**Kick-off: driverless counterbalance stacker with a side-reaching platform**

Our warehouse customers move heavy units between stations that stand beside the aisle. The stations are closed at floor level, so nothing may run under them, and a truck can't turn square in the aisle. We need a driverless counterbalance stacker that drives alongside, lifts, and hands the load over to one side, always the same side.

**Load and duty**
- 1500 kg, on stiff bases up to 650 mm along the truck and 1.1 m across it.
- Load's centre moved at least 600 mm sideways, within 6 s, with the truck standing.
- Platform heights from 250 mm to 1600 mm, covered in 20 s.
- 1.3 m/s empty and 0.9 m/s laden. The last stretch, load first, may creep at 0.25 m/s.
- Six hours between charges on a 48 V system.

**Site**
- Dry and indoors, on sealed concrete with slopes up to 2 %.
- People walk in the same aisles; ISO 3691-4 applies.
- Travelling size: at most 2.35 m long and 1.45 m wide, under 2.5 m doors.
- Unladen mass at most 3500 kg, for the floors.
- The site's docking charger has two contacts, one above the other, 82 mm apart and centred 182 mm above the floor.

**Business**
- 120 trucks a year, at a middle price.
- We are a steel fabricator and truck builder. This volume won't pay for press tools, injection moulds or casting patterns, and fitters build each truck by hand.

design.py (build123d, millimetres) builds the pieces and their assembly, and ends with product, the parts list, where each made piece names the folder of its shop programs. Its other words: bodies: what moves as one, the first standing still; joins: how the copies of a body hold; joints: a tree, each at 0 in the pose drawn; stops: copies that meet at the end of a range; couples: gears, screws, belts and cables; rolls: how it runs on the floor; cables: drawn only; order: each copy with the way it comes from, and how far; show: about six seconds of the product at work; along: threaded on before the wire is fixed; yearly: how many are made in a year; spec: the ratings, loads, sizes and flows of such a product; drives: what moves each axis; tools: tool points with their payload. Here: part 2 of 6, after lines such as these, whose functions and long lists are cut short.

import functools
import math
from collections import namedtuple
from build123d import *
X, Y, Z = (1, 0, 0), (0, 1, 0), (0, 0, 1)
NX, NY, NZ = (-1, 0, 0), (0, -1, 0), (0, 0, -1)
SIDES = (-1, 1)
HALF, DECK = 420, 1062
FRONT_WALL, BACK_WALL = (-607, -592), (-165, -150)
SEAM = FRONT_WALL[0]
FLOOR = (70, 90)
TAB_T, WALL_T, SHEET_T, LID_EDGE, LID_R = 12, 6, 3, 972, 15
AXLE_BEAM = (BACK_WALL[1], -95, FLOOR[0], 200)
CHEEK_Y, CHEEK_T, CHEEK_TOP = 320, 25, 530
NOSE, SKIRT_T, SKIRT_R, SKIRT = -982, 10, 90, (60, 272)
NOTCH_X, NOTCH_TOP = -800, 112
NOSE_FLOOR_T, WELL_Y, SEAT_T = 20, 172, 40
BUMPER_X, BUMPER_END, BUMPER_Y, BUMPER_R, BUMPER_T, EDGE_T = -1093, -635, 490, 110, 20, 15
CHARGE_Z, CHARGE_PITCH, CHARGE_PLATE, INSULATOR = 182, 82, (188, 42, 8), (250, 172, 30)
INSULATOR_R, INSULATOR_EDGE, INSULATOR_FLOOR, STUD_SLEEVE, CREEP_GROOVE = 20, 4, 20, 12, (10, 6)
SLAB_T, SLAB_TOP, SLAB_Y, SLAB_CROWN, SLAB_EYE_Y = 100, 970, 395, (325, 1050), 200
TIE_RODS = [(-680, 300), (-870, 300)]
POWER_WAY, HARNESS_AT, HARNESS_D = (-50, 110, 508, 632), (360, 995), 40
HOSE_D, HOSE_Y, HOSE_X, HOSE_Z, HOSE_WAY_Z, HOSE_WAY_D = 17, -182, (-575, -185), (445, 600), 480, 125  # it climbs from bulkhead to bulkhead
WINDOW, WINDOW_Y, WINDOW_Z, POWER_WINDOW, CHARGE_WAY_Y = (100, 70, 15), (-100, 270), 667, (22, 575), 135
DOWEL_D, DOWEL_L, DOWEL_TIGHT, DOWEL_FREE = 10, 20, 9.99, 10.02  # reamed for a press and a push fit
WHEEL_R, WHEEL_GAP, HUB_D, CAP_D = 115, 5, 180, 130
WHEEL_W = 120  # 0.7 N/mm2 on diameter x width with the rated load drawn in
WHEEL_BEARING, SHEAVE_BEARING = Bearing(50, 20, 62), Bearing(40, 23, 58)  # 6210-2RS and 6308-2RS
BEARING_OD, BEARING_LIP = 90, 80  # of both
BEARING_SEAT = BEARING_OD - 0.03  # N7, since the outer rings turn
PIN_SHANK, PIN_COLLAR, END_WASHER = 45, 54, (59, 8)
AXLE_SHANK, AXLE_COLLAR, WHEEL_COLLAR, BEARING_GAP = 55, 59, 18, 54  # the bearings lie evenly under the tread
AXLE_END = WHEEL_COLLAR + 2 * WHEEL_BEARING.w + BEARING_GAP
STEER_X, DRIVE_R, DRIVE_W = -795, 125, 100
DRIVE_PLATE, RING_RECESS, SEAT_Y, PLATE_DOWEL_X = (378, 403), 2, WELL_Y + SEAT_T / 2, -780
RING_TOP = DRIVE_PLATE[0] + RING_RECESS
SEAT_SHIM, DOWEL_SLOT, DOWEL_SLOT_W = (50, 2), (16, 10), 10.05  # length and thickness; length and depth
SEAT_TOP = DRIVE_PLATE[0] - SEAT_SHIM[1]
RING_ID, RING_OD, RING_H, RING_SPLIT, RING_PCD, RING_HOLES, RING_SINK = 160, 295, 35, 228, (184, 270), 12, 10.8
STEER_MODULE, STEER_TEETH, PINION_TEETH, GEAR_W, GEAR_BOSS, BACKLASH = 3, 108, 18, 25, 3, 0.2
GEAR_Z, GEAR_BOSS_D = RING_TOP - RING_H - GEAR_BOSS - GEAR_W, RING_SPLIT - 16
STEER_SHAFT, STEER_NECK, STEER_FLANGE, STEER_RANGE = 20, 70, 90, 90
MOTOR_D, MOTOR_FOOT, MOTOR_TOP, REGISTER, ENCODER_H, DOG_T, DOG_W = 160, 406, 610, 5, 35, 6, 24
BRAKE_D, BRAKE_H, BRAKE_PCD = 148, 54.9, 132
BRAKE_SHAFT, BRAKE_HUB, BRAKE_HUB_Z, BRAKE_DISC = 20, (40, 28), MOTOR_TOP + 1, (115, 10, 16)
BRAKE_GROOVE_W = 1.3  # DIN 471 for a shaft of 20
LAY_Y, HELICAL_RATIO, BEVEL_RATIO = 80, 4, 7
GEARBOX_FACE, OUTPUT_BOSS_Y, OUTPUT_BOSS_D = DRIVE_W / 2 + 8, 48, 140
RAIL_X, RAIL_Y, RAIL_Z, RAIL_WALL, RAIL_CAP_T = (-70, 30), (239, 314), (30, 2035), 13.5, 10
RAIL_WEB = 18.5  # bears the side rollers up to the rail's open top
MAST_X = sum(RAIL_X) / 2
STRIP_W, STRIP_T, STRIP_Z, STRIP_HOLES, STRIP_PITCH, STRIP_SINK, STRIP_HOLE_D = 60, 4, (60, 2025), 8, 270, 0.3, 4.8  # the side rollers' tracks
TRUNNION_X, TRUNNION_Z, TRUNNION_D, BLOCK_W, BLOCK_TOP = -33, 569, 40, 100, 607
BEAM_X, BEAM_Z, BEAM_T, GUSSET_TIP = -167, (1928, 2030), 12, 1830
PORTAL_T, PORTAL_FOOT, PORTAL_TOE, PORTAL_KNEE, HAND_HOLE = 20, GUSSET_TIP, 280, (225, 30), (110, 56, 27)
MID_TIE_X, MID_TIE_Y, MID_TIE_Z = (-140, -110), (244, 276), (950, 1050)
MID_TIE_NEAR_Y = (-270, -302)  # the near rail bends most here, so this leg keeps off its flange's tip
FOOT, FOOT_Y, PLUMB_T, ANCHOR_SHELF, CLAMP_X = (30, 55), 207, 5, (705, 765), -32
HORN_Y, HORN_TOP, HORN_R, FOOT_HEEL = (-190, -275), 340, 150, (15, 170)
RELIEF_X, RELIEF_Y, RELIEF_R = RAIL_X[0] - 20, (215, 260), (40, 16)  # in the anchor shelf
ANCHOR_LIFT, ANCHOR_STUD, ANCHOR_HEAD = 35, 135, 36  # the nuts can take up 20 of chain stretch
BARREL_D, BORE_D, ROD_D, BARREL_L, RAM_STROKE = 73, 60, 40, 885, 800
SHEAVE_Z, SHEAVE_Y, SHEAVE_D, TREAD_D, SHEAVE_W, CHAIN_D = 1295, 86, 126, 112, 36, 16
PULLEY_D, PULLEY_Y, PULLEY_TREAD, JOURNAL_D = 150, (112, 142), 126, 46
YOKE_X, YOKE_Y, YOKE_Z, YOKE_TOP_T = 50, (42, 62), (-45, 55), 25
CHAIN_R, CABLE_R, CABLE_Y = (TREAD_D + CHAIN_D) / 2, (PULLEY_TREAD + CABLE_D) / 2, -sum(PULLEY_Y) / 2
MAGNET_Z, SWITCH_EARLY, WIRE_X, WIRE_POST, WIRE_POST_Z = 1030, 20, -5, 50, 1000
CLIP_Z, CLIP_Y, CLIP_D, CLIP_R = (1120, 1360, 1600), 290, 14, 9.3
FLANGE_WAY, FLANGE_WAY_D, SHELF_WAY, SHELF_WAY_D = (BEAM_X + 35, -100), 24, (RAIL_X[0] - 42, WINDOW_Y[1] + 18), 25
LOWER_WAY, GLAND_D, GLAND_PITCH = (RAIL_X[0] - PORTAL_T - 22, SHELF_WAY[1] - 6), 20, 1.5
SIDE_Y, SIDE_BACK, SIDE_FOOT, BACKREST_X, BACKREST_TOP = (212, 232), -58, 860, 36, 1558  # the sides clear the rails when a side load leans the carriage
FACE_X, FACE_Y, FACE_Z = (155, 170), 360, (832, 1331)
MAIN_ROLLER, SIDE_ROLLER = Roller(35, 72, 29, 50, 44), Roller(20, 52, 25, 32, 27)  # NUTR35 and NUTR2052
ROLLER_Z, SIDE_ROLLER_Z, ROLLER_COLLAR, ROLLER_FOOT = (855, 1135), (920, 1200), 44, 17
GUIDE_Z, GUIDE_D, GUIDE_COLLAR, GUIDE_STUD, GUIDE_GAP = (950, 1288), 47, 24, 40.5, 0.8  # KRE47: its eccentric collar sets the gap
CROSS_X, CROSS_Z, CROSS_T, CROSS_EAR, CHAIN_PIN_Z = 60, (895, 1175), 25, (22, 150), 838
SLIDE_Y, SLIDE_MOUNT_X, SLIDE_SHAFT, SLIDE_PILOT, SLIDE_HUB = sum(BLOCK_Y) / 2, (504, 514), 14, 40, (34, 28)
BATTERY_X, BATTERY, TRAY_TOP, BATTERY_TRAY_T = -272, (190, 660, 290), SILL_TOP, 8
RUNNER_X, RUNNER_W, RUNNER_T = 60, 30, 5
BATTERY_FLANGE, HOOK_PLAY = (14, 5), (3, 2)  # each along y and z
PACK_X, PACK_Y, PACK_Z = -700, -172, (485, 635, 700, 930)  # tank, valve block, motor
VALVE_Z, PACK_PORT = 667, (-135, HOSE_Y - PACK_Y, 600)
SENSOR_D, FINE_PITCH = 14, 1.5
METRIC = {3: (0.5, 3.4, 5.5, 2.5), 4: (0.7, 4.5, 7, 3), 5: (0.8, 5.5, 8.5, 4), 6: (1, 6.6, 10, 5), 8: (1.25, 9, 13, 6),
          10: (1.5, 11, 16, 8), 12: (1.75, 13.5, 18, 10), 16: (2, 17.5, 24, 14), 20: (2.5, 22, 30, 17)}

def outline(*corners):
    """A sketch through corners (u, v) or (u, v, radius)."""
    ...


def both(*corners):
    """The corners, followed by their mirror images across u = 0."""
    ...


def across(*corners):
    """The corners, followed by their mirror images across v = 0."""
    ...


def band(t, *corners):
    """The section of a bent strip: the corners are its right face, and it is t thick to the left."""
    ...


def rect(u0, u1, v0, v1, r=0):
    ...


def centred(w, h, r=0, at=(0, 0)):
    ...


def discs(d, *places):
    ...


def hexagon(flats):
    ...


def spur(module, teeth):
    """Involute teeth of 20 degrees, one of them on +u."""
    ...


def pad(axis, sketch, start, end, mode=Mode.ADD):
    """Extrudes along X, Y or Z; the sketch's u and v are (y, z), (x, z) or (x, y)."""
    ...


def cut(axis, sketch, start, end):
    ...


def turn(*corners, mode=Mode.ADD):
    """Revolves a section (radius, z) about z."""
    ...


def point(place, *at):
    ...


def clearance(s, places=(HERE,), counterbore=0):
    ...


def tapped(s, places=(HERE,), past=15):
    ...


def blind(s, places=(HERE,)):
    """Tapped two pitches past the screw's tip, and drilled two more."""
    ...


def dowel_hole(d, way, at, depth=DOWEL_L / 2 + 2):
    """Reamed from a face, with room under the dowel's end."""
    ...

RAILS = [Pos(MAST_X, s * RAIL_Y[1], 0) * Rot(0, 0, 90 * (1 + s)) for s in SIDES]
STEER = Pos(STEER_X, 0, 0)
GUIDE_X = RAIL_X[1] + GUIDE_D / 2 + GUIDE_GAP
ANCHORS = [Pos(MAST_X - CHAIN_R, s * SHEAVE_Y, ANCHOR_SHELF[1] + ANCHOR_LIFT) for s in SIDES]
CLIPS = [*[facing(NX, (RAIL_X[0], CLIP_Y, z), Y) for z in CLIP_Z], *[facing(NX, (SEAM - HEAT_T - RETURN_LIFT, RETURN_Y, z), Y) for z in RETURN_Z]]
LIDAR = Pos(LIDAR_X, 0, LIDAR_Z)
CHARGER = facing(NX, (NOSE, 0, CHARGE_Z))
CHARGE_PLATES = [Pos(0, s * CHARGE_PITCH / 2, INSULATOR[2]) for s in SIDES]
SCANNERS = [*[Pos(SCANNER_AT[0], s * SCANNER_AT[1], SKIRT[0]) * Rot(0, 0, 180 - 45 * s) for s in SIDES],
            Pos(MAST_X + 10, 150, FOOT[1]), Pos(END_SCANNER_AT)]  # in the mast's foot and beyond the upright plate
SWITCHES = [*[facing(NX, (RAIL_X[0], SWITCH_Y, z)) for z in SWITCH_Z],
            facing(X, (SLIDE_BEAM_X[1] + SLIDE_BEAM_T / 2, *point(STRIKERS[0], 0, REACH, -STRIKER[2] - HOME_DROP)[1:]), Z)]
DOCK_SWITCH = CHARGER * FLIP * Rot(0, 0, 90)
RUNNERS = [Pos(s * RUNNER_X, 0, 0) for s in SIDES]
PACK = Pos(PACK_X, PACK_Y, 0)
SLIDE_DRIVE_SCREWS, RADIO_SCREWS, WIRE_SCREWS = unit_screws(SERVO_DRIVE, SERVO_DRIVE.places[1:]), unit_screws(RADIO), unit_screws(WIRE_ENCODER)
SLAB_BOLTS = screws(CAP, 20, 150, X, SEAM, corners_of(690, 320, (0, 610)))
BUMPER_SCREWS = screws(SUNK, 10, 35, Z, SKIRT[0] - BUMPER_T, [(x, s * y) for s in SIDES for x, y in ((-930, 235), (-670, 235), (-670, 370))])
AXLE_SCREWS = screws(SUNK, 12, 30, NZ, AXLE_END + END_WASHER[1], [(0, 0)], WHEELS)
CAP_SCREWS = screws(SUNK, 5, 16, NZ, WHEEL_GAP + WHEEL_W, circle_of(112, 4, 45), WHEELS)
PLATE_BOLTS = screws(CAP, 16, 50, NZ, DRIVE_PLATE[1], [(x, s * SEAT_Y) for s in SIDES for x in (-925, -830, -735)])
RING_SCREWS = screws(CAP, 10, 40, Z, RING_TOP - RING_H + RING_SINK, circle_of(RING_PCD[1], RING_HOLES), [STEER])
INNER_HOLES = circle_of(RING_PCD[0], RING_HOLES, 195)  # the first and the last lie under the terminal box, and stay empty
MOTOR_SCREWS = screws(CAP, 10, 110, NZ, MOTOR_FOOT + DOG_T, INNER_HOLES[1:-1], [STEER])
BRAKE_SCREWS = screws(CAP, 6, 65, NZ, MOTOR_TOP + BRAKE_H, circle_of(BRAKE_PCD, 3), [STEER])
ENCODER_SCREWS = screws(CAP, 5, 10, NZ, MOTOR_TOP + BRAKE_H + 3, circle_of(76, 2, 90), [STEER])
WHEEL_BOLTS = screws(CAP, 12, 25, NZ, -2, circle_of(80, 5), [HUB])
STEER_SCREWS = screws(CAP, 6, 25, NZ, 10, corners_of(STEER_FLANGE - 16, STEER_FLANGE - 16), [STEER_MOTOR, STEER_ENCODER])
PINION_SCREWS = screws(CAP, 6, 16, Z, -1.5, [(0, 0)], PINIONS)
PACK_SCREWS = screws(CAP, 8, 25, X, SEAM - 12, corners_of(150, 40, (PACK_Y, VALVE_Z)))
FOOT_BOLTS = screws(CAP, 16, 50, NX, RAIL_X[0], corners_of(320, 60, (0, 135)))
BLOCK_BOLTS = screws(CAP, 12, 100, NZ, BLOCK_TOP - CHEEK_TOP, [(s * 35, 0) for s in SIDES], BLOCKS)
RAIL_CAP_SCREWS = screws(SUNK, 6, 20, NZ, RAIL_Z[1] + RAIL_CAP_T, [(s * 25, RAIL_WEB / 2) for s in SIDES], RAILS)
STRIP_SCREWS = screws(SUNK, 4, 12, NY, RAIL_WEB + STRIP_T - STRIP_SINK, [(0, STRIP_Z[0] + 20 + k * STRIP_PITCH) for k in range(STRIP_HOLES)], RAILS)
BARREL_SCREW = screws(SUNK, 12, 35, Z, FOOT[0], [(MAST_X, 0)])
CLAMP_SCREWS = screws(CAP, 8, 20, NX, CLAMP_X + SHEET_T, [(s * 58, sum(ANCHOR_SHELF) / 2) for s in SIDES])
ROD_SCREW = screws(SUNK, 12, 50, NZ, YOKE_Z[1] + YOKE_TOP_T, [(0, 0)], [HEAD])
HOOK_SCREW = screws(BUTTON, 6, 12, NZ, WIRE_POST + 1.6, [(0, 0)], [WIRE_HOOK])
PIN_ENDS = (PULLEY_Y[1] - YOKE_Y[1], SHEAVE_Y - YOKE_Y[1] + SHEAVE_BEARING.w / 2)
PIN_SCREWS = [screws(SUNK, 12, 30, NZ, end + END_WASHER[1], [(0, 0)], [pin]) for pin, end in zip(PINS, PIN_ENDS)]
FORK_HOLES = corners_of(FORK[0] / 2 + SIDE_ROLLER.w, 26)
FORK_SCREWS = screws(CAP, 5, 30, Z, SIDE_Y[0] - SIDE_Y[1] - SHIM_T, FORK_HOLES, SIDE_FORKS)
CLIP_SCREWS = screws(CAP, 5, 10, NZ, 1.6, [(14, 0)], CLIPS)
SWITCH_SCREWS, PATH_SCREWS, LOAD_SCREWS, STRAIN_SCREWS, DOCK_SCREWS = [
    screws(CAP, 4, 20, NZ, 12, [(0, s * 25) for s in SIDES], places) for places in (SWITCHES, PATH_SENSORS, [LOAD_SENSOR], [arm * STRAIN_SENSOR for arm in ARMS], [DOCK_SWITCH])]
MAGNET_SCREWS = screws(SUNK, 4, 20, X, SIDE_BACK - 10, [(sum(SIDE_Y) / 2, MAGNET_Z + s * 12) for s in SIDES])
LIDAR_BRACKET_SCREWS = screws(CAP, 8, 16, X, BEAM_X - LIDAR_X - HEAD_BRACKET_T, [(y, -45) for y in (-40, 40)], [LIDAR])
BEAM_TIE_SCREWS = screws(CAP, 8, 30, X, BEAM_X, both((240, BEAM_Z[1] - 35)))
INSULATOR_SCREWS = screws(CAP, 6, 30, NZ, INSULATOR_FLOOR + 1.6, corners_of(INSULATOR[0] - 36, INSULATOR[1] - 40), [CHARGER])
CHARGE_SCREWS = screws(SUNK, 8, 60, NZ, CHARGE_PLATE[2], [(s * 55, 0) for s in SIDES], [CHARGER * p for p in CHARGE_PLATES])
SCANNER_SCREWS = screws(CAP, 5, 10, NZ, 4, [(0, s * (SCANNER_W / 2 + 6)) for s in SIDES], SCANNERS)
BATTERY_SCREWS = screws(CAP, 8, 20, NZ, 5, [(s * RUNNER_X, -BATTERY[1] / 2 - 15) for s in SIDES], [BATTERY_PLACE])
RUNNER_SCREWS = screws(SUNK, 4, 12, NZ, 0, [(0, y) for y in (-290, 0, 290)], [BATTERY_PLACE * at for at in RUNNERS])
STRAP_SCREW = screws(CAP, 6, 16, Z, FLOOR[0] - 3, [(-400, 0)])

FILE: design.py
def make_battery_tray():
    half = BATTERY[0] / 2 + 5
    with BuildPart() as p:
        pad(Y, band(BATTERY_TRAY_T, *both((half, FLOOR[1] - TRAY_TOP - RUNNER_T), (half, -RUNNER_T, 2.5 * BATTERY_TRAY_T))), -BATTERY[1] / 2 - 30, BATTERY[1] / 2 + 38)
        tapped(BATTERY_SCREWS)
        tapped(RUNNER_SCREWS, RUNNERS)
    return p.part


def make_battery_runner():  # the battery slides on two of these, its keel between them, onto a trolley at the door
    with BuildPart() as p:
        pad(Z, rect(-RUNNER_W / 2, RUNNER_W / 2, -BATTERY[1] / 2 - 30, BATTERY[1] / 2 + 10, 6), -RUNNER_T, 0)
        cut(Z, discs(METRIC[BATTERY_SCREWS.d][1], (0, BATTERY_SCREWS.seats[0][1])), -RUNNER_T, 0)
        clearance(RUNNER_SCREWS)
    return p.part


def make_battery_hook():  # keeps the battery's far flange from lifting; the screws at the door place the battery
    end, under = BATTERY[1] / 2 + BATTERY_FLANGE[0] + HOOK_PLAY[0], BATTERY_FLANGE[1] + HOOK_PLAY[1]
    with BuildPart() as p:
        pad(X, outline((end - 14, under + 3), (end - 10, under), (end, under), (end, -RUNNER_T), (end + 16, -RUNNER_T), (end + 16, under + 13), (end - 14, under + 13)),
            -TAB_T / 2, TAB_T / 2)
    return p.part


def bumper_rim(out):
    return across((BUMPER_END, BUMPER_Y + out), (BUMPER_X - out, BUMPER_Y + out, BUMPER_R + out))


def make_bumper():
    with BuildPart() as p:
        pad(Z, outline(*bumper_rim(0), *across((BUMPER_END, -WELL_Y), (NOSE + SKIRT_T, -WELL_Y, 30))), SKIRT[0] - BUMPER_T, SKIRT[0])
        clearance(BUMPER_SCREWS)
        blind(SCANNER_SCREWS, SCANNERS[:2])
    return p.part


def make_safety_edge():
    with BuildPart() as p:
        pad(Z, band(EDGE_T, *bumper_rim(EDGE_T)), SKIRT[0] - 25, SKIRT[0])
    return p.part


def slab(x):
    """A counterweight across the body, with its windows for the hose and the power cables, and two M20 threads for the hoist's eye bolts."""
    pad(X, outline(*both((SLAB_Y, FLOOR[1], 20), (SLAB_Y, SLAB_TOP, 20), (SLAB_CROWN[0], SLAB_TOP, 20), (*SLAB_CROWN, 20))), x, x + SLAB_T)
    cut(X, discs(HOSE_WAY_D, (HOSE_Y, HOSE_WAY_Z)), x, x + SLAB_T)
    cut(X, rect(*POWER_WAY, 30), x, x + SLAB_T)
    blind(SLAB_BOLTS._replace(length=30, way=NZ, seats=[(x + SLAB_T / 2, s * SLAB_EYE_Y, SLAB_CROWN[1]) for s in SIDES]))


def make_front_counterweight():
    with BuildPart() as p:
        slab(FRONT_WALL[1])
        clearance(SLAB_BOLTS)
    return p.part


def make_rear_counterweight():
    with BuildPart() as p:
        slab(FRONT_WALL[1] + SLAB_T)
        blind(SLAB_BOLTS)
    return p.part


def nose_slab(front, inner, corner):
    """Lies flat, and is set by a lifting magnet."""
    back, side = SEAM - 22, HALF - 20
    pad(Z, outline((front, inner, 10), (back, inner, 10), (back, side, 10), (front, side, corner)), -SLAB_T / 2, SLAB_T / 2)
    cut(Z, discs(METRIC[20][1], *TIE_RODS), -SLAB_T, SLAB_T)


LOW_SLAB = (NOSE + 32, WELL_Y + SEAT_T + 6, 70)


def make_bottom_counterweight():
    with BuildPart() as p:
        nose_slab(*LOW_SLAB)
        cut(Z, rect(NOTCH_X - 60, NOTCH_X + 70, HALF - 50, HALF + 20, 15), -SLAB_T, SLAB_T)  # lets the scanner's cable in
    return p.part


def make_lower_counterweight():
    with BuildPart() as p:
        nose_slab(*LOW_SLAB)
    return p.part


def make_upper_counterweight():
    with BuildPart() as p:
        nose_slab(NOSE + 42, 262, 45)
    return p.part


def make_charging_insulator():
    with BuildPart() as p:
        pad(Z, centred(*INSULATOR[:2], INSULATOR_R), 0, INSULATOR[2])
        chamfer(p.edges().group_by(Axis.Z)[-1], INSULATOR_EDGE)
        cut(Z, centred(INSULATOR[0], CREEP_GROOVE[0]), INSULATOR[2] - CREEP_GROOVE[1], INSULATOR[2])  # lengthens the way from pole to pole
        clearance(INSULATOR_SCREWS)
        cut(Z, discs(18.5, *[s[:2] for s in INSULATOR_SCREWS.seats]), INSULATOR_FLOOR, INSULATOR[2])
        cut(Z, discs(STUD_SLEEVE + 0.5, *[point(plate, *s)[:2] for plate in CHARGE_PLATES for s in CHARGE_SCREWS.seats]), 0, INSULATOR[2])
        blind(DOCK_SCREWS, [CHARGER.inverse() * DOCK_SWITCH])
    return p.part


def make_charging_plate():
    with BuildPart() as p:
        pad(Z, centred(*CHARGE_PLATE[:2], 5), 0, CHARGE_PLATE[2])
        clearance(CHARGE_SCREWS)
    return p.part


def make_earthing_strap():
    x, z = STRAP_SCREW.seats[0][0], FLOOR[0]
    with BuildPart() as p:
        pad(Y, band(3, (x + 15, z), (x - 20, z, 8), (x - 50, 1.25)), -12, 12)
        clearance(STRAP_SCREW)
    return p.part


# ---------------------------------------------------------------- load wheels
def bearing_pin(shank, collar, end, shank_d=PIN_SHANK, collar_d=PIN_COLLAR, bore=SHEAVE_BEARING.bore):
    """Welded by its shank into a plate; the bearing's inner ring is clamped against the collar."""
    seat, tip = bore / 2 - 0.005, end - 0.5
    turn((0, -shank), (shank_d / 2 - 1, -shank), (shank_d / 2, 1 - shank), (shank_d / 2, 0), (collar_d / 2, 0), (collar_d / 2, collar),
         (seat, collar), (seat, tip - 1), (seat - 1, tip), (0, tip))


def make_stub_axle():
    with BuildPart() as p:
        bearing_pin(CHEEK_T - 6, WHEEL_COLLAR, AXLE_END, AXLE_SHANK, AXLE_COLLAR, WHEEL_BEARING.bore)
        blind(AXLE_SCREWS)
    return p.part


CAP_T = 5
CAP_SEAT = WHEEL_GAP + WHEEL_W - CAP_T


def make_wheel_hub():
    r, top, seat, rib = HUB_D / 2, WHEEL_GAP + WHEEL_W, BEARING_SEAT / 2, (WHEEL_COLLAR + WHEEL_BEARING.w, AXLE_END - WHEEL_BEARING.w)
    with BuildPart() as p:
        turn((seat + 1, WHEEL_GAP), (r - 1, WHEEL_GAP), (r, WHEEL_GAP + 1), (r, top - 1), (r - 1, top), (CAP_D / 2 + 0.5, top), (CAP_D / 2 + 0.5, CAP_SEAT),
             (seat + 1, CAP_SEAT), (seat, CAP_SEAT - 1), (seat, rib[1]), (BEARING_LIP / 2, rib[1]), (BEARING_LIP / 2, rib[0]), (seat, rib[0]), (seat, WHEEL_GAP + 1))
        blind(CAP_SCREWS)
    return p.part


def make_bearing_spacer():  # as long as the hub's rib
    bore, r = WHEEL_BEARING.bore / 2 + 0.1, AXLE_COLLAR / 2
    with BuildPart() as p:
        turn((bore, 0), (r - 0.5, 0), (r, 0.5), (r, BEARING_GAP - 0.5), (r - 0.5, BEARING_GAP), (bore, BEARING_GAP))
    return p.part


def make_hub_cap():
    top, foot, r = WHEEL_GAP + WHEEL_W, AXLE_END + 0.3, BEARING_OD / 2 - 0.1
    with BuildPart() as p:
        turn((0, top), (CAP_D / 2 - 0.5, top), (CAP_D / 2, top - 0.5), (CAP_D / 2, CAP_SEAT), (r, CAP_SEAT), (r, foot + 1), (r - 1, foot),
             (BEARING_LIP / 2, foot), (BEARING_LIP / 2, top - 3), (0, top - 3))
        clearance(CAP_SCREWS)
    return p.part


def make_load_tyre():
    bore, top = HUB_D / 2 + 0.02, WHEEL_GAP + WHEEL_W
    with BuildPart() as p:
        turn((bore, WHEEL_GAP), (WHEEL_R, WHEEL_GAP, 4), (WHEEL_R, top, 4), (bore, top))
    return p.part


def make_end_washer():
    with BuildPart() as p:
        pad(Z, discs(END_WASHER[0]), -END_WASHER[1], 0)
        clearance(AXLE_SCREWS._replace(seats=[(0, 0, 0)]))
    return p.part


def make_bearing_inner_ring(bearing):
    bore, shoulder, w = bearing.bore / 2, bearing.shoulder / 2, bearing.w
    with BuildPart() as p:
        turn((bore, 0, 1.5), (shoulder, 0), (shoulder, w), (bore, w, 1.5))
    return p.part


def make_bearing_outer_ring(bearing):
    r, seal, w = BEARING_OD / 2, bearing.shoulder / 2 + 0.05, bearing.w
    with BuildPart() as p:
        turn((seal, 1), (38, 1), (38, 0), (r, 0, 1.5), (r, w, 1.5), (38, w), (38, w - 1), (seal, w - 1))
    return p.part


# ---------------------------------------------------------------- drive and steering
def drive_seat(top):
    back, front = NOSE + SKIRT_T, NOSE + 24
    return outline((back, SKIRT[0] + NOSE_FLOOR_T), (SEAM, SKIRT[0] + NOSE_FLOOR_T), (SEAM, top), (front, top), (front, SKIRT[1]), (back, SKIRT[1] - 14))


def make_drive_seat():  # the pair is drilled and reamed from one jig once it is welded into the nose
    with BuildPart() as p:
        pad(Y, drive_seat(SEAT_TOP), -SEAT_T / 2, SEAT_T / 2)
        blind(PLATE_BOLTS, [Pos(0, SEAT_Y, 0)])
        dowel_hole(DOWEL_TIGHT, NZ, (PLATE_DOWEL_X, 0, SEAT_TOP))
    return p.part


def make_seat_shim():  # one at each bolt, 0.5 to 3.5 thick by feeler gauge, so that the welded seats don't twist the drive plate
    slot = METRIC[PLATE_BOLTS.d][1]
    with BuildPart() as p:
        pad(Z, centred(SEAT_SHIM[0], SEAT_T, 3), 0, SEAT_SHIM[1])
        cut(Z, rect(-slot / 2, slot / 2, -slot / 2, SEAT_T, 8), 0, SEAT_SHIM[1])
    return p.part


def dowel_slot():
    """The far dowel only clocks the drive plate: its slot takes 3 of error in the pitch each way."""
    with BuildSketch() as s:
        with Locations((PLATE_DOWEL_X, SEAT_Y)):
            SlotOverall(DOWEL_SLOT[0], DOWEL_SLOT_W, rotation=90)
    return s.sketch


def make_drive_plate():  # the ring's recess and both pinions' bores are cut in one set-up, which fixes the gears' centres
    side, front = WELL_Y + SEAT_T, NOSE + 24
    with BuildPart() as p:
        pad(Z, rect(front, SEAM - 2, -side, side, 10), *DRIVE_PLATE)
        cut(Z, centred(80, 60, 15, (front, CHARGE_WAY_Y)), *DRIVE_PLATE)
        cut(Z, discs(RING_SPLIT + 4, (STEER_X, 0)), *DRIVE_PLATE)
        cut(Z, discs(RING_OD, (STEER_X, 0)), DRIVE_PLATE[0], RING_TOP)
        cut(Z, discs(STEER_NECK, *[point(u)[:2] for u in STEER_SCREWS.places]), *DRIVE_PLATE)
        cut(Z, discs(DOWEL_FREE, (PLATE_DOWEL_X, -SEAT_Y)), *DRIVE_PLATE)
        cut(Z, dowel_slot(), DRIVE_PLATE[0], DRIVE_PLATE[0] + DOWEL_SLOT[1])
        clearance(PLATE_BOLTS)
        tapped(RING_SCREWS, [STEER])
        tapped(STEER_SCREWS, STEER_SCREWS.places)
    return p.part


def make_steering_stop():
    with BuildPart() as p:
        pad(Z, rect(0, 20, -10, 10), 0, TAB_T)
    return p.part


def make_slewing_outer_ring():
    with BuildPart() as p:
        pad(Z, discs(RING_OD - 0.04), RING_TOP - RING_H, RING_TOP)
        cut(Z, discs(RING_SPLIT + 0.1), 0, RING_TOP)
        clearance(RING_SCREWS, counterbore=RING_SINK)
    return p.part


def make_slewing_inner_ring():
    with BuildPart() as p:
        pad(Z, discs(RING_SPLIT), RING_TOP - RING_H, RING_TOP)
        cut(Z, discs(RING_ID), 0, RING_TOP)
        cut(Z, discs(METRIC[MOTOR_SCREWS.d][1], *INNER_HOLES), 0, RING_TOP)
    return p.part


def make_steering_gear():
    with BuildPart() as p:
        pad(Z, spur(STEER_MODULE, STEER_TEETH), 0, GEAR_W)
        pad(Z, discs(GEAR_BOSS_D), GEAR_W, GEAR_W + GEAR_BOSS)
        cut(Z, discs(RING_ID), 0, GEAR_W + GEAR_BOSS)
        clearance(MOTOR_SCREWS, [Pos(0, 0, -GEAR_Z)])
    return p.part


def make_steering_dog():
    with BuildPart() as p:
        pad(Z, discs(208), MOTOR_FOOT, MOTOR_FOOT + DOG_T)
        pad(Z, rect(100, 124, -DOG_W / 2, DOG_W / 2, 2), MOTOR_FOOT, MOTOR_FOOT + DOG_T)
        cut(Z, discs(MOTOR_D + 2), MOTOR_FOOT, MOTOR_TOP)
        cut(Z, rect(-MOTOR_D, 0, -22, 22), MOTOR_FOOT, MOTOR_TOP)  # passes the terminal box
        clearance(MOTOR_SCREWS)
    return p.part


KEYS = {STEER_SHAFT: (6, 3.5, 2.8, 25), SLIDE_SHAFT: (5, 3, 2.3, 25)}  # DIN 6885: width, depth in shaft and hub, length
PINION_W, KEY_PLAY = GEAR_W + GEAR_BOSS, 0.06  # the hub's keyway is D10


def keyed_bore(bore, width):
    key, _, deep, _ = KEYS[bore]
    cut(Z, discs(bore), 0, width)
    cut(Z, rect(0, bore / 2 + deep, -(key + KEY_PLAY) / 2, (key + KEY_PLAY) / 2), 0, width)


def make_steering_pinion():
    with BuildPart() as p:
        pad(Z, spur(STEER_MODULE, PINION_TEETH), 0, PINION_W)
        keyed_bore(STEER_SHAFT, PINION_W)
    return p.part


def key(shaft, width):
    w, deep, _, length = KEYS[shaft]
    return X, centred(w, length, w / 2 - 0.01, (0, width / 2)), shaft / 2 - deep, shaft / 2 - deep + w


def keyed_shaft(d, width, length):
    turn((0, 0.5), (d / 2 - 0.5, 0.5), (d / 2 - 0.01, 1), (d / 2 - 0.01, width), (d / 2 + 3, width), (d / 2 + 3, length), (0, length))
    cut(*key(d, width))
    blind(PINION_SCREWS)


def make_steering_key():
    with BuildPart() as p:
        pad(*key(STEER_SHAFT, PINION_W))
    return p.part


def make_steering_shaft():
    with BuildPart() as p:
        keyed_shaft(STEER_SHAFT, PINION_W, DRIVE_PLATE[1] - GEAR_Z)
    return p.part


def steering_flange():
    neck = GEAR_Z + PINION_W + 3 - DRIVE_PLATE[1]
    pad(Z, centred(STEER_FLANGE, STEER_FLANGE, 8), 0, 10)
    pad(Z, discs(STEER_NECK - 0.04), neck, 0)
    cut(Z, discs(STEER_SHAFT + 6.1), neck, 0.2)
    clearance(STEER_SCREWS)


def make_steering_motor():
    with BuildPart() as p:
        steering_flange()
        pad(Z, discs(80), 10, 90)
        pad(Z, centred(60, 60, 6), 90, 185)
        pad(Z, discs(54), 185, 205)
        pad(X, discs(20, (0, 165)), -44, -30)
    return p.part


def make_steering_encoder():
    with BuildPart() as p:
        steering_flange()
        pad(Z, discs(58), 10, 52)
        pad(X, discs(14, (0, 35)), -42, -25)
        pad(Y, discs(14, (0, 35)), 25, 42)
    return p.part


TRAIN_Z = (264, 288)  # the helical stage

def make_drive_gearbox():
    top = TRAIN_Z[1] + 9
    with BuildPart() as p:
        pad(Z, discs(RING_SPLIT - 14), top, GEAR_Z)
        pad(Z, outline(*both((40, -40, 30), (74, LAY_Y, 60), (74, LAY_Y + 72, 56))), 2 * DRIVE_R + 6, top)
        pad(Y, outline(*both((72, DRIVE_R - 72, 70), (72, TRAIN_Z[0]))), GEARBOX_FACE, LAY_Y + 42)
        pad(Y, discs(OUTPUT_BOSS_D, (0, DRIVE_R)), OUTPUT_BOSS_Y, GEARBOX_FACE)  # the output bearing's boss reaches into the wheel's rim
        cut(Z, discs(36), TRAIN_Z[0] - 0.2, TRAIN_Z[1] + 0.2)
        cut(Z, discs(130, (0, LAY_Y)), TRAIN_Z[0] - 0.2, TRAIN_Z[1] + 0.2)
        cut(Z, discs(30.1), TRAIN_Z[1], GEAR_Z)
        cut(Z, discs(MOTOR_D), GEAR_Z - REGISTER, GEAR_Z)  # the motor's spigot centres the input shaft
        cut(Z, discs(20.1, (0, LAY_Y)), DRIVE_R + 40, TRAIN_Z[0])
        cut(Y, discs(130, (0, DRIVE_R)), LAY_Y - 23, LAY_Y - 9)
        cut(Y, discs(45.1, (0, DRIVE_R)), 0, LAY_Y + 32)
        tapped(MOTOR_SCREWS, past=3)
    return p.part


def make_gearbox_pinion():
    with BuildPart() as p:
        turn((0, TRAIN_Z[0]), (16, TRAIN_Z[0]), (16, TRAIN_Z[1]), (15, TRAIN_Z[1]), (15, GEAR_Z - REGISTER - 1), (0, GEAR_Z - REGISTER - 1))
        cut(Z, centred(16.1, 16.1), GEAR_Z - 24, GEAR_Z)
    return p.part


def make_gearbox_layshaft():
    r = LAY_Y - 16.5
    with BuildPart() as p:
        turn((0, DRIVE_R + 42), (7, DRIVE_R + 42), (10, DRIVE_R + 62), (10, TRAIN_Z[0]), (r, TRAIN_Z[0]), (r, TRAIN_Z[1]), (0, TRAIN_Z[1]))
    return p.part


def make_gearbox_output():
    with BuildPart() as p:
        turn((0, 0), (25, 0), (25, -12), (55, -12), (55, -30), (22.5, -34), (22.5, 22.5 - LAY_Y), (63, 22.5 - LAY_Y), (63, 10.5 - LAY_Y),
             (22.5, 10.5 - LAY_Y), (22.5, -30 - LAY_Y), (0, -30 - LAY_Y))
        tapped(WHEEL_BOLTS, past=10)
    return p.part


def make_drive_wheel():
    w = DRIVE_W / 2
    with BuildPart() as p:
        turn((25.05, -12), (80, -12, 6), (84, -w), (DRIVE_R, -w, 8), (DRIVE_R, w, 8), (84, w), (80, -2, 6), (25.05, -2))
        clearance(WHEEL_BOLTS)
    return p.part


TERMINAL_BOX = (-116, -70, 520, 590)


def make_traction_motor():
    r, nose = MOTOR_D / 2, GEAR_Z - REGISTER + 0.5
    with BuildPart() as p:
        turn((12.55, nose), (r - 1, nose), (r - 0.02, nose + 1), (r - 0.02, RING_TOP), (104, RING_TOP), (104, MOTOR_FOOT), (r, MOTOR_FOOT),
             (r, MOTOR_TOP, 6), (12.55, MOTOR_TOP), (12.55, MOTOR_TOP - 24), (46, MOTOR_TOP - 24), (46, MOTOR_FOOT + 14), (12.55, MOTOR_FOOT + 14))
        pad(Y, rect(*TERMINAL_BOX, 5), -21, 21)
        clearance(MOTOR_SCREWS)
        blind(BRAKE_SCREWS)
    return p.part


def make_traction_rotor():
    groove = BRAKE_HUB_Z + BRAKE_HUB[1]
    axis, keyway, low, high = key(BRAKE_SHAFT, BRAKE_HUB[1])
    with BuildPart() as p:
        pad(Z, discs(25), GEAR_Z - REGISTER, BRAKE_HUB_Z)
        pad(Z, discs(BRAKE_SHAFT - 0.02), BRAKE_HUB_Z, MOTOR_TOP + BRAKE_H + ENCODER_H - 8)
        pad(Z, discs(91), MOTOR_FOOT + 14.2, MOTOR_TOP - 24.2)
        pad(Z, centred(16, 16, 2), GEAR_Z - 22, GEAR_Z - REGISTER)
        cut(axis, Pos(0, BRAKE_HUB_Z) * keyway, low, high)
        cut(Z, discs(BRAKE_SHAFT) - discs(EXTERNAL_CIRCLIP_GROOVE), groove, groove + BRAKE_GROOVE_W)
    return p.part


def make_brake_key():
    with BuildPart() as p:
        pad(*key(BRAKE_SHAFT, BRAKE_HUB[1]))
    return p.part


def make_brake_hub():  # with the lined disc that slides on its splines
    with BuildPart() as p:
        pad(Z, discs(BRAKE_HUB[0]), 0, BRAKE_HUB[1])
        pad(Z, discs(BRAKE_DISC[0]), *BRAKE_DISC[1:])
        keyed_bore(BRAKE_SHAFT, BRAKE_HUB[1])
    return p.part


EXTERNAL_CIRCLIP_T = 1.2  # ring thickness
EXTERNAL_CIRCLIP_LUG = 4  # height of the lugs, across the ring
EXTERNAL_CIRCLIP_B = 2.6  # ring's width opposite the gap
EXTERNAL_CIRCLIP_HOLE = 2  # plier holes
EXTERNAL_CIRCLIP_WIDE = 4  # width of a lug, along the ring
EXTERNAL_CIRCLIP_GROOVE = 19  # groove diameter
EXTERNAL_CIRCLIP_GAP = 3.6  # gap between the lugs, fitted


def make_external_circlip_ring():
    inner = EXTERNAL_CIRCLIP_GROOVE / 2  # it sits on the groove's floor
    across = EXTERNAL_CIRCLIP_GAP / 2 + EXTERNAL_CIRCLIP_WIDE / 2  # from the middle to a plier hole
    with BuildPart() as ring:
        with BuildSketch() as flat:
            with Locations((0, 0.2 * EXTERNAL_CIRCLIP_B)):
                Circle(inner + 0.8 * EXTERNAL_CIRCLIP_B)  # off centre: the ring thins towards its lugs
            with Locations((-across, -0.6 * inner), (across, -0.6 * inner)):
                Rectangle(EXTERNAL_CIRCLIP_WIDE, inner + EXTERNAL_CIRCLIP_LUG, align=(Align.CENTER, Align.MAX))
            Circle(inner + EXTERNAL_CIRCLIP_LUG, mode=Mode.INTERSECT)
            Circle(inner, mode=Mode.SUBTRACT)
            Rectangle(EXTERNAL_CIRCLIP_GAP, inner + 2 * EXTERNAL_CIRCLIP_LUG, align=(Align.CENTER, Align.MAX), mode=Mode.SUBTRACT)
            fillet(flat.vertices(), 0.15 * EXTERNAL_CIRCLIP_B)
            down = math.sqrt((inner + EXTERNAL_CIRCLIP_LUG - EXTERNAL_CIRCLIP_HOLE) ** 2 - across**2)
            with Locations((-across, -down), (across, -down)):
                Circle(EXTERNAL_CIRCLIP_HOLE / 2, mode=Mode.SUBTRACT)  # for the pliers
        extrude(amount=EXTERNAL_CIRCLIP_T)
    return ring.part


def make_traction_brake():
    r, bore = BRAKE_D / 2, BRAKE_HUB[0] / 2 + 2
    with BuildPart() as p:
        turn((bore, MOTOR_TOP), (r, MOTOR_TOP), (r, MOTOR_TOP + 10), (r - 2, MOTOR_TOP + 10), (r - 2, MOTOR_TOP + 18), (r, MOTOR_TOP + 18),
             (r, MOTOR_TOP + BRAKE_H), (bore, MOTOR_TOP + BRAKE_H))
        cut(Z, discs(BRAKE_DISC[0] + 2), BRAKE_HUB_Z + BRAKE_DISC[1] - 0.15, BRAKE_HUB_Z + BRAKE_DISC[2] + 0.15)
        clearance(BRAKE_SCREWS)
        blind(ENCODER_SCREWS)
    return p.part


def make_traction_encoder():
    base = MOTOR_TOP + BRAKE_H
    with BuildPart() as p:
        pad(Z, centred(30, 90, 8), base, base + 3)
        pad(Z, discs(58), base, base + ENCODER_H)
        cut(Z, discs(20.2), base, base + ENCODER_H - 6)
        clearance(ENCODER_SCREWS)
    return p.part


def make_power_pack():
    tank, block, motor, top = PACK_Z
    wall = SEAM - PACK_X
    with BuildPart() as p:
        pad(Z, rect(-70, wall, -60, 60, 4), block, motor)
        pad(Z, rect(wall - 12, wall, -88, 88), block, motor)
        pad(Z, outline((-75, -79, 10), (wall - 5, -79, 10), (wall - 5, 60, 10), (-75, 60, 40)), tank, block)  # holds 3.2 L; the ram takes 2.3
        turn((0, motor), (62, motor), (62, top - 30), (64, top - 30), (64, top, 12), (0, top))
        pad(X, discs(36, *both((30, VALVE_Z))), -125, -70)  # lowering and holding valves
        pad(Z, discs(8, *across((-30, 18))), top, top + 14)
        pad(X, discs(18, (PACK_PORT[1], block + 10)), PACK_PORT[0], -70)  # the G3/8 port's elbow: its union is in reach under the nose cover
        pad(Z, Pos(PACK_PORT[:2]) * hexagon(22), PACK_PORT[2], block + 20)
        clearance(PACK_SCREWS, [PACK.inverse()])
    return p.part


# ---------------------------------------------------------------- mast
def mast_section():
    w, deep = (RAIL_X[1] - RAIL_X[0]) / 2, RAIL_Y[1] - RAIL_Y[0]
    return both((w, 0), (w, deep), (w - RAIL_WALL, deep), (w - RAIL_WALL, RAIL_WEB))


def make_mast_rail(far=False):
    with BuildPart() as p:
        pad(Z, outline(*mast_section()), *RAIL_Z)
        blind(RAIL_CAP_SCREWS)
        blind(STRIP_SCREWS)
        if far:
            blind(SWITCH_SCREWS, [RAILS[1].inverse() * s for s in SWITCHES[:2]])
            blind(CLIP_SCREWS, [RAILS[1].inverse() * s for s in CLIPS[:len(CLIP_Z)]])
    return p.part


def make_switch_rail():
    return make_mast_rail(far=True)


def make_wear_strip():  # the screws' heads lie under its face, between the twin rollers
    with BuildPart() as p:
        pad(Y, rect(-STRIP_W / 2, STRIP_W / 2, *STRIP_Z, 5), RAIL_WEB, RAIL_WEB + STRIP_T)
        clearance(STRIP_SCREWS, counterbore=STRIP_SINK)
        cut(Y, discs(STRIP_HOLE_D, *[seat[::2] for seat in STRIP_SCREWS.seats]), RAIL_WEB, RAIL_WEB + STRIP_T)  # ISO 273 coarse, for so long a row
    return p.part


def make_rail_cap():  # it overhangs the rail, except where the guide roller passes
    w, deep, lip = (RAIL_X[1] - RAIL_X[0]) / 2, RAIL_Y[1] - RAIL_Y[0], 6
    with BuildPart() as p:
        pad(Z, outline(*both((w + lip, -10, 6), (w + lip, deep - 36), (w, deep - 30), (w, deep, 6))), RAIL_Z[1], RAIL_Z[1] + RAIL_CAP_T)
        clearance(RAIL_CAP_SCREWS)
    return p.part


def make_trunnion():
    r, length = TRUNNION_D / 2 - 0.1, CHEEK_Y + CHEEK_T - RAIL_Y[1] + 2
    with BuildPart() as p:
        turn((0, 0), (r - 1, 0), (r, 1), (r, length - 2), (r - 2, length), (0, length))
    return p.part


def make_trunnion_block():
    with BuildPart() as p:
        pad(Y, rect(-BLOCK_W / 2, BLOCK_W / 2, 0, BLOCK_TOP - CHEEK_TOP), -CHEEK_T / 2, CHEEK_T / 2)
        cut(Y, discs(TRUNNION_D, (0, TRUNNION_Z - CHEEK_TOP)), -CHEEK_T, CHEEK_T)
        clearance(BLOCK_BOLTS)
        cut(Z, discs(6), TRUNNION_Z - CHEEK_TOP, BLOCK_TOP - CHEEK_TOP)  # for the grease nipple
        dowel_hole(DOWEL_FREE, Z, (0, 0, 0))
    return p.part


GREASE_NIPPLE_D = 6  # thread, major diameter
GREASE_NIPPLE_DEEP = 5.5  # length of the thread
GREASE_NIPPLE_AF = 7  # hexagon, across flats
GREASE_NIPPLE_BODY = 3  # height of the hexagon
GREASE_NIPPLE_ANGLE = 0  # the head's lean from the thread's axis
GREASE_NIPPLE_Z = 3  # height at which the head's axis leaves the thread's
GREASE_NIPPLE_OUT = 0  # along the head's axis to its foot
GREASE_NIPPLE_HEAD = 6.5  # diameter of the head's bead, which the coupler grips


def make_grease_nipple_nipple():
    lean = math.radians(GREASE_NIPPLE_ANGLE)
    along = (math.sin(lean), 0, math.cos(lean))
    with BuildPart() as nipple:
        Cylinder(GREASE_NIPPLE_D / 2, GREASE_NIPPLE_DEEP, align=(Align.CENTER, Align.CENTER, Align.MAX))
        chamfer(nipple.edges().group_by(Axis.Z)[0], 0.6)
        with BuildSketch():
            RegularPolygon(GREASE_NIPPLE_AF / 2, 6, major_radius=False, rotation=30)  # a flat faces +x
        extrude(amount=GREASE_NIPPLE_BODY)
        with BuildSketch(Plane(origin=(0, 0, GREASE_NIPPLE_Z), x_dir=(along[2], 0, -along[0]), z_dir=(0, -1, 0))):  # half the head
            f = GREASE_NIPPLE_OUT
            Polygon((0, 0), (3, 0), (3, f), (2.45, f + 1.4), (2.45, f + 2.8), (GREASE_NIPPLE_HEAD / 2, f + 3.8), (GREASE_NIPPLE_HEAD / 2, f + 4.9), (1.6, f + 7.5), (0, f + 7.5), align=None)
        revolve(axis=Axis((0, 0, GREASE_NIPPLE_Z), along))
        with Locations(Plane(origin=(0, 0, GREASE_NIPPLE_Z), x_dir=(along[2], 0, -along[0]), z_dir=along).offset(GREASE_NIPPLE_OUT + 7.5)):
            Cylinder(1, 1, mode=Mode.SUBTRACT)
            with Locations((0, 0, -0.9)):
                Sphere(0.9)  # the ball that closes it
        with Locations((0, 0, -GREASE_NIPPLE_DEEP)):
            Cylinder(1.25, GREASE_NIPPLE_DEEP + GREASE_NIPPLE_Z, align=(Align.CENTER, Align.CENTER, Align.MIN), mode=Mode.SUBTRACT)
    return nipple.part


def make_top_beam():
    with BuildPart() as p:
        pad(X, rect(BEAM_T - RAIL_Y[1], RAIL_Y[1] - BEAM_T, *BEAM_Z), BEAM_X, BEAM_X + BEAM_T)
        tapped(LIDAR_BRACKET_SCREWS, [LIDAR])
        tapped(BEAM_TIE_SCREWS)
    return p.part


def beam_flange(way):
    """With the top beam and the portal plate, two of these make a box that keeps the rails square to each other under a side load."""
    pad(Z, rect(BEAM_X + BEAM_T, RAIL_X[0] - PORTAL_T, BEAM_T - RAIL_Y[1], RAIL_Y[1] - BEAM_T), 0, BEAM_T)
    cut(Z, discs(FLANGE_WAY_D, way), 0, BEAM_T)


def make_portal_plate():  # its tapered legs spread the side moment over the rails' backs; the lidar's cables are drawn in by the hand holes
    w = RAIL_Y[1] - BEAM_T
    with BuildPart() as p:
        pad(X, outline(*both((w, BEAM_Z[1]), (w, PORTAL_FOOT), (PORTAL_TOE, PORTAL_FOOT), (PORTAL_KNEE[0], BEAM_Z[0], PORTAL_KNEE[1]))), RAIL_X[0] - PORTAL_T, RAIL_X[0])
        for s in SIDES:
            cut(X, centred(*HAND_HOLE, (s * FLANGE_WAY[1], sum(BEAM_Z) / 2)), BEAM_X, RAIL_X[0])
    return p.part


def make_top_flange():
    with BuildPart() as p:
        beam_flange(FLANGE_WAY)
    return p.part


def make_lower_flange():
    with BuildPart() as p:
        beam_flange(LOWER_WAY)
    return p.part


def make_mid_tie():  # bridges the chains, and halves the side moment in each rail; its legs are welded all round
    far, near = [[(MID_TIE_X[0], outer, 15), (RAIL_X[0], outer), (RAIL_X[0], inner), (MID_TIE_X[1], inner, 20)] for inner, outer in (MID_TIE_Y, MID_TIE_NEAR_Y)]
    with BuildPart() as p:
        pad(Z, outline(*far, *near[::-1]), *MID_TIE_Z)
    return p.part


def make_mast_gusset():
    with BuildPart() as p:
        pad(Y, outline((RAIL_X[0], GUSSET_TIP), (RAIL_X[0], BEAM_Z[1]), (BEAM_X, BEAM_Z[1]), (BEAM_X, BEAM_Z[0]), (RAIL_X[0] - 32, BEAM_Z[0] - 18, 70),
                       (RAIL_X[0] - 10, GUSSET_TIP)), -BEAM_T / 2, BEAM_T / 2)
        cut(Y, discs(38, (RAIL_X[0] - 53, BEAM_Z[1] - 36)), -BEAM_T, BEAM_T)  # for the hoist's hook
    return p.part


def make_foot_tie():  # a tapered horn takes up the near rail's bending gradually
    w, low, top = RAIL_Y[1], FOOT[0], AXLE_BEAM[3]
    with BuildPart() as p:
        pad(X, outline((-w, low, 5), (w, low, 5), (w, top, 5), (HORN_Y[0], top, HORN_R), (HORN_Y[1], HORN_TOP, 5), (-w, HORN_TOP, 5)), AXLE_BEAM[1] + PLUMB_T, RAIL_X[0])
        clearance(FOOT_BOLTS)
    return p.part


def make_mast_shim():  # its thickness, 2 to 8, swings the mast on its trunnions by 0.4 degrees each way, to stand plumb under load
    y, top, slot = *FOOT_BOLTS.seats[-1][1:], METRIC[FOOT_BOLTS.d][1]
    with BuildPart() as p:
        pad(X, rect(-y - 35, y + 35, *AXLE_BEAM[2:], 5), AXLE_BEAM[1], AXLE_BEAM[1] + PLUMB_T)
        for s in SIDES:
            cut(X, rect(s * y - slot / 2, s * y + slot / 2, 0, top + slot / 2, 8), AXLE_BEAM[1], RAIL_X[0])
    return p.part


def make_foot_plate():  # its weld ends where the bolts still hold the foot tie flat
    with BuildPart() as p:
        pad(Z, outline(*across((RAIL_X[0], FOOT_HEEL[1]), (RAIL_X[0] + FOOT_HEEL[0], FOOT_Y, 10), (MAST_X + 45, FOOT_Y, 10))), *FOOT)
        clearance(BARREL_SCREW)
        blind(WIRE_SCREWS, WIRE_SCREWS.places)
        blind(SCANNER_SCREWS, SCANNERS[2:])
    return p.part


def make_anchor_shelf():  # each end is welded all round to a rail's back, and is relieved over the flange's tip
    gland = (MAST_X - CABLE_R, CABLE_Y)
    with BuildPart() as p:
        pad(Z, outline(*across((BACK_WALL[1] + 10, RAIL_Y[1], 10), (RAIL_X[0], RAIL_Y[1]), (RAIL_X[0], RELIEF_Y[1]), (RELIEF_X, RELIEF_Y[1], RELIEF_R[1]),
                               (RELIEF_X, RELIEF_Y[0], RELIEF_R[0]), (CLAMP_X, 160, 20))), *ANCHOR_SHELF)
        cut(Z, discs(BARREL_D, (MAST_X, 0)), *ANCHOR_SHELF)
        cut(Z, discs(METRIC[16][1], *[point(a)[:2] for a in ANCHORS]), *ANCHOR_SHELF)
        cut(Z, discs(GLAND_D - GLAND_PITCH, gland), *ANCHOR_SHELF)
        cut(Z, discs(GLAND_D, gland), ANCHOR_SHELF[1] - GLAND_D, ANCHOR_SHELF[1])
        cut(Z, discs(SHELF_WAY_D, SHELF_WAY), *ANCHOR_SHELF)
        blind(CLAMP_SCREWS)
    return p.part


def make_cylinder_clamp():
    r, z = BARREL_D / 2, sum(ANCHOR_SHELF) / 2
    with BuildPart() as p:
        pad(Z, band(SHEET_T, *across((CLAMP_X, 74), (CLAMP_X, r, 7), (MAST_X + r, r, r - 3))), z - 15, z + 15)
        clearance(CLAMP_SCREWS)
    return p.part


PISTON_H, BARREL_CAP, PORT_Z, PORT_Y, PORT_TOP, SENSOR_H = 30, 17, 30, 62, 70, 58


def make_lift_cylinder():
    r, top = BARREL_D / 2, BARREL_CAP + PISTON_H + RAM_STROKE
    with BuildPart() as p:
        turn((0, 0), (r, 0), (r, BARREL_L, 3), (ROD_D / 2 + 0.05, BARREL_L), (ROD_D / 2 + 0.05, top), (BORE_D / 2, top), (BORE_D / 2, BARREL_CAP), (0, BARREL_CAP))
        for s in SIDES:  # the near port, G3/8, holds the burst valve; the far one takes the pressure sensor
            pad(Y, discs(26, (0, PORT_Z)), s * (BORE_D / 2 + 2), s * (PORT_Y + 13))
            pad(Z, discs(22, (0, s * PORT_Y)), PORT_Z, PORT_TOP)
        cut(Z, discs(SENSOR_D, (0, PORT_Y)), PORT_TOP - 13, PORT_TOP)
        tapped(BARREL_SCREW, [Pos(-MAST_X, 0, -FOOT[1])], past=3)
    return p.part


def make_pressure_sensor():
    with BuildPart() as p:
        turn((0, -10), (SENSOR_D / 2, -10), (SENSOR_D / 2, 0), (10.5, 0), (10.5, SENSOR_H - 12, 2), (6, SENSOR_H - 12), (6, SENSOR_H), (0, SENSOR_H))
        pad(Z, hexagon(22), 0, 8)
    return p.part


def make_piston_rod():
    low, r = FOOT[1] + BARREL_CAP + RAM_STROKE / 2 - SHEAVE_Z, BORE_D / 2 - 0.05
    with BuildPart() as p:
        turn((0, low), (r, low), (r, low + PISTON_H), (ROD_D / 2, low + PISTON_H), (ROD_D / 2, YOKE_Z[1]), (0, YOKE_Z[1]))
        blind(ROD_SCREW)
    return p.part


def make_yoke_top():
    with BuildPart() as p:
        pad(Z, centred(2 * YOKE_X, 2 * YOKE_Y[1], 5), YOKE_Z[1], YOKE_Z[1] + YOKE_TOP_T)
        clearance(ROD_SCREW)
    return p.part


def make_yoke_cheek():
    with BuildPart() as p:
        pad(Y, rect(-YOKE_X, YOKE_X, *YOKE_Z), YOKE_Y[0], YOKE_Y[1])
        cut(Y, discs(PIN_SHANK + 0.4), *YOKE_Y)
    return p.part


def make_yoke_web():
    with BuildPart() as p:
        pad(X, rect(-YOKE_Y[0], YOKE_Y[0], *YOKE_Z), -YOKE_X, TAB_T - YOKE_X)
    return p.part


def make_cable_keeper():  # stands 5 over the pulley's rims, so that the slack cable stays in its groove
    top = YOKE_Z[1] + YOKE_TOP_T
    with BuildPart() as p:
        pad(Z, rect(-10, 10, -PULLEY_Y[1], -30, 3), top, top + WALL_T)
    return p.part


SHEAVE_COLLAR = SHEAVE_Y - YOKE_Y[1] - SHEAVE_BEARING.w / 2


def make_long_sheave_pin():
    with BuildPart() as p:
        bearing_pin(15, SHEAVE_COLLAR, PIN_ENDS[0])
        blind(PIN_SCREWS[0])
    return p.part


def make_short_sheave_pin():
    with BuildPart() as p:
        bearing_pin(15, SHEAVE_COLLAR, PIN_ENDS[1])
        blind(PIN_SCREWS[1])
    return p.part


CIRCLIP_D, CIRCLIP_T = 93.5, 3  # DIN 472 for a bore of 90


def make_chain_sheave():
    w, b, seat, rim = SHEAVE_W / 2, SHEAVE_BEARING.w / 2, BEARING_SEAT / 2, SHEAVE_D / 2
    with BuildPart() as p:
        turn((BEARING_LIP / 2, -w), (rim - 1, -w), (rim, 1 - w), (rim, 5 - w), (TREAD_D / 2, 5 - w), (TREAD_D / 2, w - 5), (rim, w - 5), (rim, w - 1), (rim - 1, w),
             (seat + 0.5, w), (seat, w - 0.5), (seat, b + CIRCLIP_T + 0.15), (CIRCLIP_D / 2, b + CIRCLIP_T + 0.15), (CIRCLIP_D / 2, b), (seat, b), (seat, -b), (BEARING_LIP / 2, -b))
    return p.part


def make_circlip():
    with BuildPart() as p:
        pad(Z, discs(CIRCLIP_D), 0, CIRCLIP_T)
        cut(Z, discs(BEARING_LIP, (-1, 0)), 0, CIRCLIP_T)
        cut(Z, rect(0, CIRCLIP_D, -6, 6), 0, CIRCLIP_T)
        cut(Z, discs(3.5, *across((41.5, 10))), 0, CIRCLIP_T)  # for the pliers
    return p.part


PULLEY_FOOT = PULLEY_Y[0] - YOKE_Y[1]


def make_pulley_sleeve():
    low, top, r, bore = PIN_ENDS[1], PIN_ENDS[0], JOURNAL_D / 2 - 0.15, SHEAVE_BEARING.bore / 2 + 0.05
    with BuildPart() as p:
        turn((bore, low), (PIN_COLLAR / 2, low), (PIN_COLLAR / 2, PULLEY_FOOT), (r, PULLEY_FOOT), (r, top - 0.5), (r - 0.5, top), (bore, top))
    return p.part


def make_cable_pulley():
    low, top, rim, r = PULLEY_FOOT + 0.3, PIN_ENDS[0] - 0.3, PULLEY_D / 2, PULLEY_TREAD / 2
    with BuildPart() as p:
        turn((JOURNAL_D / 2, low), (rim - 1, low), (rim, low + 1), (rim, low + 7), (r, low + 7), (r, top - 7), (rim, top - 7), (rim, top - 1), (rim - 1, top), (JOURNAL_D / 2, top))
    return p.part


def make_chain_anchor():
    with BuildPart() as p:
        pad(Y, outline(*both((13, 0), (13, ANCHOR_HEAD, 10))), -12, 12)
        pad(Z, discs(16), -ANCHOR_STUD, 0)
    return p.part


def make_chain_clevis():
    with BuildPart() as p:
        pad(Z, discs(22), -12, 12)
        pad(Z, rect(-8, 8, -24, 24), -12, 12)
        cut(Z, rect(-12, 12, -15, 30), -6.2, 6.2)
        cut(Z, rect(-12, 12, 11, 30), -12, 12)
        cut(Z, discs(10.2), -12, 12)
    return p.part


def make_limit_switch(depth=12):
    with BuildPart() as p:
        pad(Z, centred(20, 80, 3), 0, depth)
        clearance(SWITCH_SCREWS, counterbore=depth)
    return p.part


def make_switch_magnet():
    with BuildPart() as p:
        pad(X, centred(18, 44, 2, (sum(SIDE_Y) / 2, MAGNET_Z)), SIDE_BACK - 10, SIDE_BACK)
        clearance(MAGNET_SCREWS)
    return p.part


# ---------------------------------------------------------------- carriage
def make_carriage_side():
    t, low = (SIDE_Y[1] - SIDE_Y[0]) / 2, ROLLER_Z[0] - 36
    with BuildPart() as p:
        pad(Y, outline((SIDE_BACK, low, 5), (BACKREST_X - 10, low), (CROSS_X, SIDE_FOOT), (FACE_X[0], SIDE_FOOT), (FACE_X[0], BACKREST_TOP),
                       (BACKREST_X, BACKREST_TOP), (BACKREST_X, FACE_Z[1] + 44, 20), (SIDE_BACK, FACE_Z[1] + 44, 10)), -t, t)
        cut(Y, discs(MAIN_ROLLER.bore + 0.4, *[(MAST_X, z) for z in ROLLER_Z]), -t, t)
        cut(Y, discs(GUIDE_COLLAR, *[(GUIDE_X, z) for z in GUIDE_Z]), -t, t)
        cut(Y, discs(METRIC[FORK_SCREWS.d][1], *[(MAST_X + u, z + v) for u, v in FORK_HOLES for z in SIDE_ROLLER_Z]), -t, t)
        cut(Y, discs(HOOK_SCREW.d, (WIRE_X, WIRE_POST_Z)), -t, t)
        blind(MAGNET_SCREWS, [Pos(0, -sum(SIDE_Y) / 2, 0)])
    return p.part
